We sell collector figures through gift shops and have them made by contract makers. We want a miniature tin robot in the manner of the old toy robots: a standing figure with no drive, whose arms are posed by hand, for buyers aged 14 and over.

1. **Volume.** 30,000 a year in six colour schemes, all from one set of tools.
2. **Look.** Head, body and limbs have real relief, and the arms end in claws. Finer detail is printed artwork, and no seam may cross the face or the chest.
3. **Size.** At least 42 mm tall. The complete figure must go into our existing carton pocket, 55 x 30 x 18 mm inside. The arms may be turned to suit.
4. **Mass.** No more than 8 g, for the display trays and for postage.
5. **Arms.** Each arm turns a full circle at the shoulder without moving the other. It stays at any angle, with a hold of at least three times the moment of its own weight.
6. **Stance.** It stands unaided with the arms in any position, and does not tip on a surface that leans 8 degrees.
7. **Handling.** No lasting bend from a 5 N finger push on the chest towards the back, down on the head, inward on a shoulder, or sideways on a foot.
8. **Surroundings.** Dry, heated rooms for years, with no rust in sight.
9. **Assembly.** Bench staff at the contract maker put it together with hand tools and small presses. Nothing may need adjusting to make the arms hold.
10. **Cost.** No more than EUR 1.80 each ex works, without packaging, with the tools written off over three years.

The choice of processes and suppliers is open.

**Design reasoning**

**What decides the design**

The figure carries only its own few grams. Fingers are the real load: 5 N at four places. A foot is the worst lever, because it hangs some 15 mm below the hips. The carton allows 30 mm across the arms, and the mass limit settles the sheet.

**1. Thin coloured sheet, with thicker metal only where it bends**

The coloured shells are tinplate, with DC01 standing for its steel grade. The torso wrapper is 0.3 mm thick, for the push on the chest, and the others are 0.2 mm. Together they make up about 4.7 g of the figure. With all of them at 0.3 mm it would weigh about 8.5 g, over the limit. The claw plates are 0.4 mm and the leg frame is 0.6 mm.

The sheet arrives lacquered and printed flat. Painting finished shells would mean masking and handling small parts six ways. With coated stock, a new colour is only new sheet, in two thicknesses, in the same dies, which serves the cost aim. The price is a bare steel line at every cut edge.

**2. Keeping seams off the face and chest**

A front and a back half would need draws about 6 mm deep in the torso, which would stretch the print. Instead, one strip runs over front, top and back, and two shallow pans close its sides. The pans are 0.7 mm deep, and every seam lies at a side edge. Head and torso both follow this rule.

The torso strip is 16.0 mm wide, or 17.4 mm with its pans. The chest leans back 26 degrees above a crease, and the belly tucks in 9.5 degrees below it.

**3. Tabs instead of screws or solder**

Solder would burn the lacquer, and screws would cost more than the sheet they hold. Thirty-two folded tabs join the pressings, each 2.2 mm wide with 0.15 mm of play at each end. The side pans have seats as deep as their tabs are thick, 0.3 mm on the torso and 0.2 mm on the head, so the tabs lie flush.

**4. Hips that survive a push on a foot**

Two separate legs would each need a joint at the hip, where the moment is greatest. One U-shaped strip forms the floor under the torso and both inner leg plates.

- At the hip: 5 N x 15.55 mm / (7.6 x 0.6² / 6 mm³) = 170 MPa.
- At the upper tab notches the plate is 6.7 mm wide, and the stress is also about 170 MPa.
- At 0.5 mm thick the hip would reach 245 MPa, above the 200 MPa at which I expect this steel to yield.

A 0.2 mm channel covers each plate and makes the leg a closed box, 3.3 mm wide. Lips on the floor locate the torso front and back, and two torso tabs fold under it.

**5. Feet long enough for raised arms**

With both arms level in front, the centre of mass is about 23 mm up and at most 1.4 mm ahead of the middle. Feet 13 mm long give atan((6.5 - 1.4) / 23), about 12 degrees. They are open underneath, so the leg tabs can be folded there.

**6. Arms that hold without adjustment**

One rod through both shoulders would let one arm drag the other. A plain tight rivet would hold only as well as it was squeezed. So each arm has its own shouldered rivet and a compression spring, which presses the claw plate against the rivet's head.

- Spring: 0.3 mm wire, 3 active turns, 2.7 mm mean diameter, about 1.4 N/mm. It is 2.8 mm long free and 2.1 mm fitted, which gives 1 N.
- Hold: 1 N x 0.15 x (1.35 + 1.1) mm, about 0.36 N mm over both faces of the plate.
- Need: a 0.42 g arm with its centre at most 8 mm out gives no more than 0.033 N mm.

The rivet's shoulder sets the spring length. An error of 0.1 mm changes the force by only 14 per cent, so nobody adjusts anything.

**7. Arms within the carton**

From the middle outward the stack is 8.0 torso, 0.7 pan, 2.1 spring, 0.4 plate and 1.9 shell: 13.1 mm, or 26.2 mm across. The elbow is a fixed bend, since only the shoulder has to move. With the forearm level, the claw would stand 14.7 mm ahead of the shoulder and miss the 18 mm pocket. Turned down about 50 degrees, the arms lie within the depth of body and feet.

**Making the pieces**

- **Tooling:** 30,000 a year pays for press tools. The 19 pieces need 13 designs. Feet, leg shells, head sides and claw plates each serve both sides.
- **Wrappers:** embossed and blanked flat, then folded round a mandrel. The crown must leave flat sheet beside the folds.
- **Pans, feet and arm shells:** blanked, drawn and trimmed, so they have rounded corners.
- **Leg shells:** folded in a progressive die.
- **Leg frame and claw plates:** blanked, tumbled and tinned. The frame is also folded.
- **Rivets:** C10C steel, cold headed in two blows, then zinc plated.
- **Springs:** spring steel, coiled with closed ends, then zinc plated. No finished parts are bought in, and there are no cables or electrical parts.

**Order of assembly**

1. Close the head with its two sides. Pass its neck tabs through the torso top and fold them inside.
2. Put a claw plate on each rivet, lay the arm shell over the rivet's head and fold its three tabs.
3. Lay the arm in a nest, shell down. Add the spring and the loose torso side, press down to the rivet's shoulder and roll the hollow end over. This needs about 0.57 mm² x 450 MPa = 257 N, and cannot be done once the torso is shut.
4. Fit both sides to the torso. Fold the top and rear tabs with the upper arm plumb, and the front tab with the arm raised.
5. Fold the leg shells onto the leg frame, then fit the feet, holding the soles level.
6. Set the torso between the lips and fold its two tabs under the floor.
7. Check stance and arms, turn the arms down and pack.

The figure is not made to be opened again. A damaged one is replaced.

**Check against the brief**

1. Volume and colours: met; no tool depends on colour.
2. Look: met; the seams lie at the side edges, the crown stands 0.8 mm proud, the chest breaks at a crease, and the arms are up to 1.9 mm deep and end in claws.
3. Size: met; 47.7 mm tall, 26.2 mm wide and 13.6 mm deep with the arms down, against at least 42 mm and a pocket of 55 x 30 x 18 mm.
4. Mass: met by estimate; the sheet areas add up to about 7.0 g of the 8 g allowed.
5. Arms: met; the hold is about eleven times the weight moment, where three are asked. The arm's tabs pass the torso side with 1.9 mm to spare.
6. Stance: met by calculation, about 12 degrees for the 8 required.
7. Handling:
   - Foot: to be tested. 170 MPa leaves little margin, and the stress is higher at the relief corners.
   - Chest: to be tested with the legs held and the chest alone pushed. In 0.2 mm sheet I expect the torso wrapper's rear hem to mark from about 3 N, which would miss the 5 N. Strength in bending grows with the square of the thickness, so at 0.3 mm it should take 3 N x (0.3 / 0.2)² = 6.75 N. That costs about 0.6 g and a second thickness of printed sheet in each colour. The 3 N is a guess, so the push has to be tried. A pinch between chest and back is to be tested.
   - Head and shoulder: to be tested on the closed figure. A loose wrapper or side panel is doubtful from 2 to 3 N. If either place marks below 5 N, the head wrapper or the torso sides need thicker sheet.
8. Rust: to be tested, because cut edges are bare. If they rust, they must be lacquered after folding.
9. Assembly: met; the rivet sets the spring, and a small press gives the 257 N that rolls its end.
10. Cost: not costed. Shared pieces, coated stock and folded tabs serve it. Before release, sheet, pressing, bench time and the tools, spread over 90,000 figures, must be priced against EUR 1.80.

Two weak spots remain open. A sideways touch of about 0.08 N at the claw (1 N x 1.3 mm / 17 mm) rocks the arm against its spring. The client has yet to be asked whether that will do; if not, the spring must be stronger. A firm squeeze will bend the body. If a 5 N pinch already does so, the torso wrapper must go to 0.4 mm, for about another 0.6 g.

design.py (build123d, millimetres) builds the pieces and their assembly, and ends with product, the parts list, where each made piece names the folder of its shop programs. Its other words: bodies: what moves as one, the first standing still; joins: how the copies of a body hold; joints: a tree, each at 0 in the pose drawn; holds_by: the pair that keeps a setting, or hand, or load; springs: their two ends; order: each copy with the way it comes from, and how far; show: about six seconds of the product at work; set: formed after fitting; yearly: how many are made in a year; spec: the ratings, loads, sizes and flows of such a product; tools: tool points with their payload.

FILE: design.py
"""Miniature tin robot: tabbed tinplate pressings, with two arms that are posed by hand on sprung shoulders."""

from math import copysign, cos, pi, radians, sin, tan

from build123d import *


tin = 0.2  # coloured shells
torso_t = 0.3  # torso wrapper: at 0.2 its rear hem would mark from about 3 N on the chest
plate = 0.4  # bare claw plates
frame_t = 0.6  # bare leg frame: 5 N across the feet gives 170 MPa in a hip
frame_r = 0.4  # inside its bends
fold_r = 0.2  # inside a folded tab
tab_w = 2.2
tab_play = 0.15  # round a tab in its notch or slot
slot_w = 0.7
slot_r = 0.1
side_lap = 0.6  # flat of a tab on a side panel
under_lap = 0.9  # flat of a tab under a foot, the floor or the torso top
recess_ramp = 0.3  # the side panels take their tabs flush

# Feet, open underneath
foot_w, foot_l, foot_h = 7.4, 13.0, 2.5
foot_corner, foot_edge, foot_draft = 1.8, 0.9, 8
foot_x = 6.3
foot_slot_x, foot_slot_w = 1.5, 1.0

# Legs
leg_top = 16.5
leg_inner, leg_outer = 4.6, 7.9  # from the middle of the robot
leg_depth, leg_corner = 7.4, 1.7
leg_tab_z = (5.3, 13.9)
leg_lap = 2.0
plate_rim = 0.1  # a leg plate stands this far beyond its shell
floor_z = 17.1  # top of the leg frame's floor
floor_slot_y, floor_slot_w = 2.6, 0.8
lip_w, lip_h = 9.6, 0.65
relief, frame_relief = 0.4, 0.5
ankle_r, ankle_fold = 0.3, 97  # a leg plate's tab is folded past square, so that its tip draws the foot up

# Torso
torso_w = 16.0  # the wrapper, between its side panels
torso_side_h, torso_side_edge = 0.7, 0.6
torso_bottom, torso_top = 16.6, 36.1
back_y = 4.7
crease_y, crease_z = -7.2, 30.2
chest_lean, belly_lean = 26, 9.5
back_r, chest_r, crease_r = 1.2, 1.8, 2.0  # outside
side_corner = 1.0
skirt_r = 0.5
torso_tab_z = 24.0
sill_w = 9.2  # flanges that sit on the leg frame
dent_z, dent_w, dent_h, dent_r, dent_depth = 18.7, 9.8, 0.6, 0.2, 0.3  # in the belly, over the lip; it ends above the sill's fold

# Head
head_w = 9.8  # the wrapper, between its side panels
head_depth, head_r = 8.2, 0.8
chin_z, roof_z = 36.7, 46.9
crown_w, crown_r = 6.8, 1.0  # its flat top
crown_depth, crown_h = 4.4, 0.8  # as deep and high as an emboss between two folds can be
neck_w = 5.2
neck_y = 2.4
head_side_h, head_side_edge, head_side_corner = 0.7, 0.6, 1.2
temple_from, temple_to, temple_h, temple_r = 2.0, 1.3, 0.35, 0.7  # the ledge where a side panel steps in, from the roof
head_tab_z = 41.9
ear_z, ear_d, ear_top_d, ear_h, ear_r = 41.3, 3.6, 2.6, 0.35, 0.8

# Shoulders
shoulder_y, shoulder_z = 0.3, 32.9
rivet_d, pivot_hole = 1.6, 1.8  # stout enough to have a shoulder
rivet_head_d, rivet_head_r, rivet_room = 2.6, 0.3, 0.2  # room between the head and the arm shell
tenon_d, tenon_bore, tenon_lead, tenon_hole = 1.1, 0.7, 0.1, 1.2  # the rivet's hollow end, and its hole in the torso side
roll_d = 1.9  # that end, rolled over inside the torso side
dimple_d, dimple_h = 2.0, 0.2  # stiffens the torso side round the rivet and leads the tenon in
spring_d, spring_wire, spring_fitted = 3.0, 0.3, 2.1
spring_coils, spring_free = 3, 2.8  # 1 N as fitted: 0.36 N mm of friction against 0.03 N mm from a level arm

# Arms, drawn with the forearm level
upper_l, upper_w, upper_lean = 8.6, 4.2, 28
shoulder_end, shoulder_r = 1.9, 1.4
forearm_l, elbow_w, wrist_w = 6.4, 4.2, 3.5
elbow_r, crook_r, wrist_r = 3.0, 1.2, 1.3
shoulder_h, arm_h, wrist_h, arm_edge = 1.9, 1.7, 1.3, 0.9
swell_from, swell_to, swell_r = 1.4, 2.8, 3.0  # the shoulder blends into the upper arm, from the axis
cuff_from, cuff_to, cuff_r = 3.0, 4.0, 1.0  # the step down to the wrist, from the elbow
arm_tab_front, arm_tab_rear, arm_tab_under = 5.3, 3.0, 1.9
arm_lap = 1.3
knuckle_l, knuckle_w = 8.1, 5.5  # claw, from the elbow
claw_l, claw_tip_w, claw_gap = 10.7, 3.2, 1.7
throat_l, throat_w = 7.2, 2.5
claw_r = 0.3
right_lift, left_lift = -1, 8

# Sizes that follow
tab_gap = tab_w + 2 * tab_play
torso_side_x = torso_w / 2 + torso_side_h
claw_x = torso_side_x + spring_fitted
arm_x = claw_x + plate
leg_h = leg_top - foot_h
rivet_head_h = shoulder_h - tin - rivet_room
shank_l = plate + spring_fitted + dimple_h


def tan_deg(angle):
    return tan(radians(angle))


def belly_y(z):
    return crease_y + (crease_z - z) * tan_deg(belly_lean)


def setback(angle, radius):
    """From a sharp corner to where its round begins."""
    return radius * tan_deg(abs(angle) / 2)


chest_y = crease_y + (torso_top - crease_z) * tan_deg(chest_lean)


# Sheet-metal features. A run of sheet is a list of steps: (bend angle, inside radius, flat length after it).
def after(root, t, steps):
    """Where a run ends. A root lies in the middle of the sheet, x along the run; positive bends turn to its z."""
    for angle, radius, length in steps:
        arm = copysign(radius + t / 2, angle)
        root = root * Pos(0, 0, arm) * Rot(0, -angle, 0) * Pos(length, 0, -arm)
    return root


def flange(root, width, t, steps, tip_r=0):
    with BuildPart() as run:
        for count, (angle, radius, length) in enumerate(steps, 1):
            if angle:
                arm = copysign(radius + t / 2, angle)
                with BuildSketch(Plane(root * Plane.YZ.location)):
                    Rectangle(width, t)
                revolve(axis=Axis((0, 0, arm), (0, -arm, 0)).located(root), revolution_arc=abs(angle))
                root = after(root, t, [(angle, radius, 0)])
            if length > 0.001:
                with BuildSketch(Plane(root).offset(-t / 2)) as flat:
                    Rectangle(length, width, align=(Align.MIN, Align.CENTER))
                    if tip_r and count == len(steps):
                        fillet(flat.vertices().group_by(Axis.X)[-1], tip_r)
                extrude(amount=t)
                root = root * Pos(length, 0, 0)
    return run.part


def tab_length(t, rise, lap, r=fold_r, fold=90):
    """A tab before it is folded."""
    return rise - r + radians(fold) * (r + t / 2) + lap


def tab_r(lap):
    return min(lap - 0.1, tab_w / 2 - 0.1)


def tab(root, t, rise, lap, folded, way=1, r=fold_r, fold=90):
    """A round-ended tab that passes a sheet, rise away, and is folded down on it."""
    steps = [(0, 0, rise - r), (fold * way, r, lap)] if folded else [(0, 0, tab_length(t, rise, lap, r, fold))]
    return flange(root, tab_w, t, steps, tab_r(lap))


def seat(u, v, inward):
    """A tab's place on an outline; its x points inward."""
    return Pos(u, v) * Rot(0, 0, inward)


def rising(place, way=1, t=tin):
    """The root of a tab that stands on a seat, along z or against it, and folds inward."""
    return place * Plane((t / 2, 0, 0), x_dir=(0, 0, way), z_dir=(1, 0, 0)).location


def rounded(corners, inset=0):
    """A face from corners (u, v, radius)."""
    with BuildSketch() as outline:
        Polygon(*[corner[:2] for corner in corners], align=None)
        for u, v, radius in corners:
            if radius:
                fillet(outline.vertices().sort_by_distance((u, v, 0))[0], radius)
        if inset:
            offset(amount=-inset)
    face = outline.face()
    return face if face.normal_at().Z > 0 else -face


def upper_edges(form):
    """The edges between a form's top faces and its walls."""
    tops = [edge for face in form.faces() if face.normal_at().Z > 0.5 for edge in face.edges()]
    return [edge for edge in tops if tops.count(edge) == 1]


def notches(seats, t=tin):
    """Where tabs pass the edge of a panel."""
    with BuildSketch() as cuts:
        with Locations(*seats):
            RectangleRounded(2 * (t + tab_play), tab_gap, slot_r)
    return cuts.sketch


def recess(place, top, t=tin):
    """A pressed seat for a folded tab, as deep as the tab is thick."""
    reach = t + fold_r + side_lap + 0.1
    with BuildPart() as dent:
        for depth, spread in ((t, 0), (-t, 2 * recess_ramp)):
            with BuildSketch(Plane(place).offset(top - depth)):
                RectangleRounded(2 * (reach + spread), tab_gap + 2 * spread, tab_r(side_lap) + spread)
        loft()
    return dent.part


def emboss(face, width, depth, radius, height, t=tin):
    """What is added to a sheet and what is then taken from it, for a form with a flat top and walls at 45 degrees."""
    forms = []
    for level in (0, -t):
        with BuildPart() as form:
            with BuildSketch(face.offset(level)):
                RectangleRounded(width + 2 * height, depth + 2 * height, radius + height)
            with BuildSketch(face.offset(level + height)):
                RectangleRounded(width, depth, radius)
            loft()
        forms.append(form.part)
    return forms


# Foot
def foot_form(inset=0):
    """The outside of a pressing; inset by one sheet, its inside. So for the other forms."""
    with BuildPart() as form:
        with BuildSketch():
            RectangleRounded(foot_w - 2 * inset, foot_l - 2 * inset, foot_corner - inset)
        extrude(amount=foot_h - inset, taper=foot_draft)
        fillet(form.edges().group_by(Axis.Z)[-1], foot_edge - inset)
    return form.part


def make_foot():
    with BuildPart() as foot:
        add(foot_form())
        add(foot_form(tin), mode=Mode.SUBTRACT)
        with BuildSketch(Plane.XY.offset(foot_h)):
            with GridLocations(2 * foot_slot_x, 0, 2, 1):
                RectangleRounded(foot_slot_w, tab_gap, slot_r)
        extrude(amount=-tin, mode=Mode.SUBTRACT)
    return foot.part


# Leg shell: origin at the foot of its outer face, open towards -x
leg_wall = [(0, 0, leg_depth / 2 - leg_corner), (-90, leg_corner - tin, leg_outer - leg_inner - frame_t - leg_corner)]


def make_leg_shell(folded=True):
    with BuildPart() as shell:
        for way in (1, -1):
            root = Plane((-tin / 2, 0, leg_h / 2), x_dir=(0, way, 0), z_dir=(1, 0, 0)).location
            add(flange(root, leg_h, tin, leg_wall))
            edge = after(root, tin, leg_wall)
            for z in leg_tab_z:
                add(tab(Pos(0, 0, z - foot_h - leg_h / 2) * edge, tin, frame_t, leg_lap, folded, -1))
        add(tab(rising(seat(0, 0, 180), -1), tin, tin, under_lap, folded))
    return shell.part


# Leg frame: the floor, its two lips and both inner leg plates in one strip; origin on top of the floor
leg_plate_w = leg_depth + 2 * plate_rim
floor_half = leg_inner - frame_r
leg_plate = [(0, 0, floor_half), (-90, frame_r, floor_z - frame_t - frame_r - foot_h)]
front_lip = [(90 - belly_lean, frame_r, lip_h)]
rear_lip = [(90, frame_r, lip_h)]
front_lip_y = -belly_y(floor_z) - setback(90 - belly_lean, frame_r)
rear_lip_y = back_y - frame_r
lip_root = leg_plate_w / 2 + frame_relief


def make_leg_frame(folded=True):
    with BuildPart() as frame:
        middle = Pos(0, 0, -frame_t / 2)
        for turn in (0, 180):
            root = middle * Rot(0, 0, turn)
            add(flange(root, leg_plate_w, frame_t, leg_plate))
            add(tab(after(root, frame_t, leg_plate), frame_t, ankle_r, under_lap, folded, r=ankle_r, fold=ankle_fold))
        for turn, reach, lip in ((-90, front_lip_y, front_lip), (90, rear_lip_y, rear_lip)):
            root = middle * Rot(0, 0, turn)
            add(flange(root, 2 * floor_half - frame_relief, frame_t, [(0, 0, lip_root)]))
            add(flange(root * Pos(lip_root, 0, 0), lip_w, frame_t, [(0, 0, reach - lip_root), *lip], frame_r))
        with BuildSketch():
            with GridLocations(0, 2 * floor_slot_y, 1, 2):
                RectangleRounded(tab_gap, floor_slot_w, slot_r)
        extrude(amount=-frame_t, mode=Mode.SUBTRACT)
        with BuildSketch(Plane.YZ):
            add(notches([seat(way * leg_depth / 2, z - floor_z, 0) for way in (1, -1) for z in leg_tab_z]))
        extrude(amount=leg_outer, both=True, mode=Mode.SUBTRACT)
    return frame.part


# Torso wrapper: belly, chest, top and back; origin in the middle of its top
sill_r = fold_r + torso_t  # outside
clinch_r = frame_t / 2
chest_l = (torso_top - crease_z) / cos(radians(chest_lean))
belly_l = (crease_z - floor_z) / cos(radians(belly_lean))
chest_turn, crease_turn, sill_turn = 90 - chest_lean, chest_lean + belly_lean, 90 - belly_lean
torso_front = [
    (0, 0, -chest_y - setback(chest_turn, chest_r)),
    (-chest_turn, chest_r - torso_t, chest_l - setback(chest_turn, chest_r) - setback(crease_turn, crease_r)),
    (-crease_turn, crease_r - torso_t, belly_l - setback(crease_turn, crease_r) - setback(sill_turn, sill_r)),
]
torso_back = [(0, 0, back_y - back_r), (-90, back_r - torso_t, torso_top - floor_z - back_r - sill_r)]
sill_end = floor_slot_y + torso_t / 2 + clinch_r + relief
front_sill = [(-sill_turn, fold_r, -belly_y(floor_z) - setback(sill_turn, sill_r) - sill_end)]
rear_sill = [(-90, fold_r, back_y - sill_r - sill_end)]
sill_down = [(0, 0, relief), (90, clinch_r, 0)]
skirt_l = floor_z - torso_bottom + sill_r
skirt_w = (torso_w - sill_w) / 2 - relief
torso_seats = [  # (y, z) from the middle of the top
    seat(belly_y(torso_tab_z), torso_tab_z - torso_top, belly_lean),
    seat(shoulder_y, 0, -90),
    seat(back_y, torso_tab_z - torso_top, 180),
]


def side_tabs(seats, width, side_h, folded, t=tin):
    """The tabs on both edges of a wrapper that close over its side panels."""
    roots = [Plane.YZ.offset(way * width / 2).location * rising(place, way, t) for way in (1, -1) for place in seats]
    return [tab(root, t, side_h - t, side_lap, folded) for root in roots]


def make_torso_wrapper(folded=True):
    with BuildPart() as torso:
        for turn, wall, sill in ((-90, torso_front, front_sill), (90, torso_back, rear_sill)):
            root = Pos(0, 0, -torso_t / 2) * Rot(0, 0, turn)
            add(flange(root, torso_w, torso_t, wall))
            hem = after(root, torso_t, wall)
            for way in (1, -1):
                add(flange(hem * Pos(0, way * (torso_w - skirt_w) / 2, 0), skirt_w, torso_t, [(0, 0, skirt_l)], skirt_r))
            add(flange(hem, sill_w, torso_t, sill))
            add(flange(after(hem, torso_t, sill), tab_w, torso_t, sill_down))
            add(tab(after(hem, torso_t, sill + sill_down), torso_t, clinch_r, under_lap, folded, r=clinch_r))
        add(side_tabs(torso_seats, torso_w, torso_side_h, folded, torso_t))
        belly = Plane(Pos(0, belly_y(dent_z), dent_z - torso_top) * Rot(belly_lean - 90, 0, 0))
        dent, hollow = emboss(belly.offset(torso_t), dent_w, dent_h, dent_r, dent_depth, torso_t)
        add(dent)
        add(hollow, mode=Mode.SUBTRACT)
        with BuildSketch():
            with GridLocations(0, 2 * neck_y, 1, 2):
                RectangleRounded(tab_gap, slot_w, slot_r)
        extrude(amount=-torso_t, mode=Mode.SUBTRACT)
    return torso.part


# Torso side: a shallow pan whose rim meets the wrapper's edge; x is the robot's y, y is its z from the torso top
torso_outline = [
    (belly_y(torso_bottom), torso_bottom - torso_top, side_corner),
    (back_y, torso_bottom - torso_top, side_corner),
    (back_y, 0, back_r),
    (chest_y, 0, chest_r),
    (crease_y, crease_z - torso_top, crease_r),
]
torso_pivot = (shoulder_y, shoulder_z - torso_top)


def torso_side_form(inset=0):
    with BuildPart() as form:
        extrude(rounded(torso_outline, inset), amount=torso_side_h - inset)
        fillet(form.edges().group_by(Axis.Z)[-1], torso_side_edge - inset)
        add([recess(place, torso_side_h - inset, torso_t) for place in torso_seats], mode=Mode.SUBTRACT)
        with Locations((*torso_pivot, torso_side_h - inset)):
            Cone(dimple_d / 2, dimple_d / 2 + dimple_h, dimple_h, align=(Align.CENTER, Align.CENTER, Align.MAX), mode=Mode.SUBTRACT)
    return form.part


def make_torso_side_left():
    with BuildPart() as side:
        add(torso_side_form())
        add(torso_side_form(tin), mode=Mode.SUBTRACT)
        with BuildSketch():
            add(notches(torso_seats, torso_t))
            with Locations(torso_pivot):
                Circle(tenon_hole / 2)
        extrude(amount=torso_side_h, mode=Mode.SUBTRACT)
    return side.part


def make_torso_side_right():
    with BuildPart() as side:
        add(make_torso_side_left())
        mirror(about=Plane.YZ, mode=Mode.REPLACE)
    return side.part


# Head wrapper: face, crown, back and neck; origin in the middle of its roof
head_h = roof_z - chin_z
chin_end = neck_y + tin / 2 + fold_r + relief
head_wall = [
    (0, 0, head_depth / 2 - head_r),
    (-90, head_r - tin, head_h - 2 * head_r),
    (-90, head_r - tin, head_depth / 2 - head_r - chin_end),
]
neck_wall = [(0, 0, relief), (90, fold_r, chin_z - torso_top - fold_r)]
head_seats = [seat(way * head_depth / 2, head_tab_z - roof_z, 90 + 90 * way) for way in (1, -1)]  # (y, z) from the middle of the roof


def make_head_wrapper(folded=True):
    with BuildPart() as head:
        for turn in (-90, 90):
            root = Pos(0, 0, -tin / 2) * Rot(0, 0, turn)
            add(flange(root, head_w, tin, head_wall))
            add(flange(after(root, tin, head_wall), neck_w, tin, neck_wall))
            add(tab(after(root, tin, head_wall + neck_wall), tin, torso_t, under_lap, folded, -1))
        add(side_tabs(head_seats, head_w, head_side_h, folded))
        crown, hollow = emboss(Plane.XY, crown_w, crown_depth, crown_r, crown_h)
        add(crown)
        add(hollow, mode=Mode.SUBTRACT)
    return head.part


# Head side: a shallow pan with the ear boss; x is the robot's y, y is its z from the roof
def head_side_form(inset=0):
    top = head_side_h - inset
    front_view = [
        (head_r, -head_depth, 0),
        (head_r, temple_h, 0),
        (-temple_to, temple_h, temple_r),
        (-temple_from, head_side_h, temple_r + tin),
        (-head_h - head_r, head_side_h, 0),
        (-head_h - head_r, -head_depth, 0),
    ]
    with BuildPart() as form:
        with BuildSketch(Plane.XY.offset(top)):
            with Locations((0, -head_h / 2)):
                RectangleRounded(head_depth - 2 * inset, head_h - 2 * inset, head_side_corner - inset)
        extrude(amount=-2 * head_side_h)
        extrude(Plane.YZ * rounded(front_view, inset), amount=head_depth, both=True, mode=Mode.INTERSECT)
        fillet(upper_edges(form), head_side_edge - inset)
        split(bisect_by=Plane.XY)
        with Locations((0, ear_z - roof_z, top)):
            Cone(ear_d / 2, ear_top_d / 2, ear_h, align=(Align.CENTER, Align.CENTER, Align.MIN))
        fillet(form.edges().group_by(Axis.Z)[-1], ear_r - inset)
        add([recess(place, top) for place in head_seats], mode=Mode.SUBTRACT)
    return form.part


def make_head_side():
    with BuildPart() as side:
        add(head_side_form())
        add(head_side_form(tin), mode=Mode.SUBTRACT)
        extrude(notches(head_seats), amount=head_side_h, mode=Mode.SUBTRACT)
    return side.part


# Arms: origin on the shoulder axis, x forward, y up
def on_upper(down, forward):
    lean = radians(upper_lean)
    return down * sin(lean) + forward * cos(lean), forward * sin(lean) - down * cos(lean)


elbow_x, elbow_y = on_upper(upper_l, 0)


def on_forearm(along, up):
    return elbow_x + along, elbow_y + up


def at_elbow(way):
    """Where an edge of the upper arm meets that of the forearm: 1 in the crook, -1 behind."""
    lean = radians(upper_lean)
    return on_upper(upper_l + way * (upper_w * sin(lean) - elbow_w) / 2 / cos(lean), way * upper_w / 2)


def arm_outline(hand):
    """Shoulder and elbow, closed by the corners of a hand, which run from its underside to its top."""
    shoulder = [(*on_upper(-shoulder_end, way * upper_w / 2), shoulder_r) for way in (1, -1)]
    return [*shoulder, (*at_elbow(-1), elbow_r), *hand, (*at_elbow(1), crook_r)]


def both_edges(edge):
    """Corners (along the forearm, half breadth, radius) on its underside and then on its top."""
    return [(*on_forearm(along, way * half), radius) for way in (-1, 1) for along, half, radius in edge[::-way]]


cuff = [(cuff_from, elbow_w / 2, cuff_r), (cuff_to, wrist_w / 2, cuff_r)]
shell_outline = arm_outline(both_edges([*cuff, (forearm_l, wrist_w / 2, wrist_r)]))
claw_edge = [
    *cuff,
    (forearm_l - claw_r, wrist_w / 2, cuff_r),
    (knuckle_l, knuckle_w / 2, cuff_r),
    (claw_l, claw_tip_w / 2, claw_r),
    (claw_l - claw_r, claw_gap / 2, claw_r),
    (knuckle_l, throat_w / 2, cuff_r),
    (throat_l, throat_w / 4, cuff_r),
]
claw_outline = arm_outline(both_edges(claw_edge))
arm_seats = [
    seat(*on_upper(arm_tab_front, upper_w / 2), 180 + upper_lean),
    seat(*on_upper(arm_tab_rear, -upper_w / 2), upper_lean),
    seat(*on_forearm(arm_tab_under, -elbow_w / 2), 90),
]


def make_claw_plate():
    with BuildPart() as claw:
        with BuildSketch():
            add(rounded(claw_outline))
            add(notches(arm_seats), mode=Mode.SUBTRACT)
            Circle(pivot_hole / 2, mode=Mode.SUBTRACT)
        extrude(amount=plate)
    return claw.part


def arm_form(inset=0):
    far = 2 * upper_l
    top_view = [
        (-far, -far, 0),
        (far, -far, 0),
        (far, wrist_h, 0),
        (elbow_x + cuff_to, wrist_h, cuff_r),
        (elbow_x + cuff_from, arm_h, cuff_r + arm_edge),
        (elbow_x, arm_h, 0),
        (elbow_x, far, 0),
        (-far, far, 0),
    ]
    upper_view = [
        (-far, -far, 0),
        (far, -far, 0),
        (far, shoulder_h, 0),
        (-swell_from, shoulder_h, swell_r),
        (-swell_to, arm_h, swell_r),
        (-far, arm_h, 0),
    ]
    with BuildPart() as form:
        extrude(rounded(shell_outline, inset), amount=2 * arm_h)
        extrude(Plane.XZ * rounded(top_view, inset), amount=far, both=True, mode=Mode.INTERSECT)
        extrude(Plane.YZ.rotated((0, 0, upper_lean)) * rounded(upper_view, inset), amount=far, both=True, mode=Mode.INTERSECT)
        fillet(upper_edges(form), arm_edge - inset)
    return form.part


def make_arm_shell_right(folded=True):
    with BuildPart() as shell:
        add(arm_form())
        add(arm_form(tin), mode=Mode.SUBTRACT)
        add([tab(rising(place, -1), tin, plate, arm_lap, folded) for place in arm_seats])
    return shell.part


def make_arm_shell_left(folded=True):
    with BuildPart() as shell:
        add(make_arm_shell_right(folded))
        mirror(about=Plane.XY, mode=Mode.REPLACE)
    return shell.part


# Shoulder: each arm turns on a rivet of its own, whose shank sets the spring's length. Its head is shut in the arm, and rests on
# the inside of the shell, and that on the nest, while its hollow end is rolled over on the loose torso side with 250 N
roll_r = (roll_d - tenon_bore) / 4  # outside
roll_l = pi * (roll_d - tenon_d) / 4 * (roll_d + tenon_bore) / (tenon_d + tenon_bore)  # the length of tenon that it takes
tenon_l = tin + round(roll_l, 1)


def rivet_section(rolled):
    """Corners (from the axis, along it, radius), from the head to the floor of the bore; origin under the head."""
    head, shank, tenon, bore = rivet_head_d / 2, rivet_d / 2, tenon_d / 2, tenon_bore / 2
    tip = -shank_l - (tin if rolled else tenon_l)
    end = [(tenon, tip, 0)] if rolled else [(tenon, tip + tenon_lead, 0), (tenon - tenon_lead, tip, 0)]
    return [
        (0, rivet_head_h, 0), (head, rivet_head_h, rivet_head_r), (head, 0, 0),
        (shank, 0, 0), (shank, -shank_l, 0),
        (tenon, -shank_l, 0), *end, (bore, tip, 0), (bore, -shank_l, 0), (0, -shank_l, 0),
    ]


def make_shoulder_rivet(rolled=True):
    with BuildPart() as rivet:
        with BuildSketch(Plane.XZ):
            if rolled:
                with Locations((roll_d / 2 - roll_r, -shank_l - tin)):
                    Circle(roll_r)
                    Circle(roll_r - (tenon_d - tenon_bore) / 2, mode=Mode.SUBTRACT)
                    Rectangle(roll_d, roll_d, align=(Align.CENTER, Align.MIN), mode=Mode.SUBTRACT)
            add(rounded(rivet_section(rolled)))
        revolve(axis=Axis.Z)
    return rivet.part


def make_shoulder_spring():
    """The room that the coil takes as fitted."""
    with BuildPart() as spring:
        with BuildSketch():
            Circle(spring_d / 2)
            Circle(spring_d / 2 - spring_wire, mode=Mode.SUBTRACT)
        extrude(amount=spring_fitted)
    return spring.part


def on_shoulder(x, lift=0):
    """A place on the shoulder axis: x forward, y up, z towards the robot's right."""
    return Plane((x, shoulder_y, shoulder_z), x_dir=(0, -1, 0), z_dir=(-1, 0, 0)).location * Rot(0, 0, lift)


def on_side(way, width, z):
    """A place on the open end of a wrapper, z outward."""
    return Plane((way * width / 2, 0, z), x_dir=(0, way, 0), z_dir=(way, 0, 0)).location


if __name__ == "__main__":
    foot, leg_shell, head_side = make_foot(), make_leg_shell(), make_head_side()
    claw_plate, rivet, spring = make_claw_plate(), make_shoulder_rivet(), make_shoulder_spring()
    assembly = Compound(children=[
        Pos(0, 0, floor_z) * make_leg_frame(),  # Leg frame-1
        *[Pos(way * foot_x, 0, 0) * foot for way in (-1, 1)],  # Foot
        *[Pos(way * leg_outer, 0, foot_h) * Rot(0, 0, 90 - 90 * way) * leg_shell for way in (-1, 1)],  # Leg shell
        Pos(0, 0, torso_top) * make_torso_wrapper(),  # Torso wrapper-1
        on_side(-1, torso_w, torso_top) * make_torso_side_right(),  # Torso side right-1
        on_side(1, torso_w, torso_top) * make_torso_side_left(),  # Torso side left-1
        Pos(0, 0, roof_z) * make_head_wrapper(),  # Head wrapper-1
        *[on_side(way, head_w, roof_z) * head_side for way in (-1, 1)],  # Head side
        *[on_shoulder(way * arm_x) * Rot(90 + 90 * way, 0, 0) * rivet for way in (-1, 1)],  # Shoulder rivet
        *[on_shoulder(x) * spring for x in (-torso_side_x, claw_x)],  # Shoulder spring
        on_shoulder(-claw_x, right_lift) * claw_plate,  # Claw plate-1
        on_shoulder(arm_x, left_lift) * claw_plate,  # Claw plate-2
        on_shoulder(-arm_x, right_lift) * make_arm_shell_right(),  # Arm shell right-1
        on_shoulder(arm_x, left_lift) * make_arm_shell_left(),  # Arm shell left-1
    ])


def pressing(folder, finish, **more):
    return {"folder": folder, "material": "steel DC01", "finish": finish, **more}


def arm_and_side(n, side, way):
    """The arm is closed on the bench over the rivet's head; then it lies in a nest, shell down, and takes its spring and torso side."""
    outside, inside = [way, 0, 0], [-way, 0, 0]
    return {"group": f"{side} side", "steps": [
        {"put": [f"Shoulder rivet-{n}"]},
        {"put": [f"Claw plate-{n}"], "from": inside, "travel": 6},
        {"put": [f"Arm shell {side}-1"], "from": outside, "travel": 6},
        {"put": [f"Shoulder spring-{n}"], "from": inside, "travel": 6},
        {"put": [f"Torso side {side}-1"], "from": inside, "travel": 6},
    ]}


orange, black, bare = "#e8582f paint", "black paint", "tin"
sides = [(1, "right", -1), (2, "left", 1)]
product = {
    "name": "Miniature tin robot",
    "yearly": 30000,
    "pieces": {
        "Leg frame": pressing("leg_frame", bare, set=True),
        "Foot": pressing("foot", black),
        "Leg shell": pressing("leg_shell", orange, set=True),
        "Torso wrapper": pressing("torso_wrapper", orange, set=True),
        "Torso side right": pressing("torso_side_right", orange),
        "Torso side left": pressing("torso_side_left", orange),
        "Head wrapper": pressing("head_wrapper", orange, set=True),
        "Head side": pressing("head_side", orange),
        "Claw plate": pressing("claw_plate", bare),
        "Arm shell right": pressing("arm_shell_right", orange, set=True),
        "Arm shell left": pressing("arm_shell_left", orange, set=True),
        "Shoulder rivet": {"folder": "shoulder_rivet", "material": "cold-heading steel C10C", "finish": "zinc steel", "set": True},
        "Shoulder spring": {"folder": "shoulder_spring", "material": "spring steel", "finish": "zinc steel"},
    },
    "bodies": {
        "figure": ["Leg frame-1"],
        "right arm": ["Claw plate-1", "Arm shell right-1"],
        "left arm": ["Claw plate-2", "Arm shell left-1"],
    },
    "joins": [
        *[[f"Shoulder rivet-{n}", f"Torso side {side}-1", "stake"] for n, side, _ in sides],
        # The rest are tabs, folded flat and not upset
        *[[leg, f"Foot-{n}", "stake"] for n in (1, 2) for leg in (f"Leg shell-{n}", "Leg frame-1")],
        *[[f"Leg shell-{n}", "Leg frame-1", "stake"] for n in (1, 2)],
        ["Torso wrapper-1", "Leg frame-1", "stake"],
        ["Torso wrapper-1", "Torso side right-1", "stake"],
        ["Torso wrapper-1", "Torso side left-1", "stake"],
        ["Head wrapper-1", "Torso wrapper-1", "stake"],
        *[["Head wrapper-1", f"Head side-{n}", "stake"] for n in (1, 2)],
        ["Arm shell right-1", "Claw plate-1", "stake"],
        ["Arm shell left-1", "Claw plate-2", "stake"],
    ],
    "joints": [  # no stops: each arm turns all round, by hand
        {"name": "right shoulder", "type": "hinge", "on": "figure", "moves": "right arm", "at": [-claw_x, shoulder_y, shoulder_z], "axis": [-1, 0, 0], "holds_by": ["Shoulder spring-1", "Claw plate-1"]},
        {"name": "left shoulder", "type": "hinge", "on": "figure", "moves": "left arm", "at": [claw_x, shoulder_y, shoulder_z], "axis": [-1, 0, 0], "holds_by": ["Shoulder spring-2", "Claw plate-2"]},
    ],
    "springs": [
        {"copy": "Shoulder spring-1", "from": ["figure", [-torso_side_x, shoulder_y, shoulder_z]], "to": ["right arm", [-claw_x, shoulder_y, shoulder_z]]},
        {"copy": "Shoulder spring-2", "from": ["figure", [torso_side_x, shoulder_y, shoulder_z]], "to": ["left arm", [claw_x, shoulder_y, shoulder_z]]},
    ],
    "order": [
        {"group": "head", "steps": [
            {"put": ["Head wrapper-1"]},
            {"put": ["Head side-1"], "from": [-1, 0, 0], "travel": 6},
            {"put": ["Head side-2"], "from": [1, 0, 0], "travel": 6},
        ]},
        *[arm_and_side(*side) for side in sides],
        {"group": "torso", "steps": [
            {"put": ["Torso wrapper-1"]},
            {"put": ["@head"], "from": [0, 0, 1], "travel": 6},
            # A straight punch closes the top and rear tab of a side with its upper arm plumb, and the front tab with the arm raised
            *[{"put": [f"@{side} side"], "from": [way, 0, 0], "travel": 6} for _, side, way in sides],
        ]},
        {"put": ["Leg frame-1"]},
        {"put": ["Leg shell-1"], "from": [-1, 0, 0], "travel": 8},
        {"put": ["Leg shell-2"], "from": [1, 0, 0], "travel": 8},
        {"put": ["Foot-1", "Foot-2"], "from": [0, 0, -1], "travel": 6},
        {"put": ["@torso"], "from": [0, 0, 1], "travel": 6},
    ],
    "show": [
        {"move": {"right shoulder": 90}, "seconds": 1},
        {"move": {"right shoulder": 50}, "seconds": 0.5},
        {"move": {"right shoulder": 100, "left shoulder": -55}, "seconds": 0.8},
        {"move": {"right shoulder": -45, "left shoulder": 90}, "seconds": 1.2},
        {"move": {"right shoulder": 140, "left shoulder": 130}, "seconds": 1.3},
        {"move": {"right shoulder": 0, "left shoulder": 0}, "seconds": 1.2},
    ],
    "tools": [  # the claws are rigid and carry nothing
        {"on": f"Claw plate-{n}", "at": (on_shoulder(x, lift) * Pos(*on_forearm(claw_l, 0))).position, "payload_kg": 0}
        for n, x, lift in ((1, -claw_x, right_lift), (2, claw_x, left_lift))
    ],
    "spec": {
        "size": [25, None, 48],
        "grams": 7.0,
        "loads": [
            {"on": "Torso wrapper-1", "newtons": 5, "way": [0, 1, 0], "at": [0, crease_y, crease_z]},
            {"on": "Head wrapper-1", "newtons": 5, "way": [0, 0, -1], "at": [0, 0, roof_z + crown_h]},
            {"on": "Arm shell left-1", "newtons": 5, "way": [-1, 0, 0], "at": [arm_x + shoulder_h, shoulder_y, shoulder_z]},
            {"on": "Foot-2", "newtons": 5, "way": [-1, 0, 0], "at": [foot_x + foot_w / 2, 0, foot_h / 2]},
        ],
    },
}
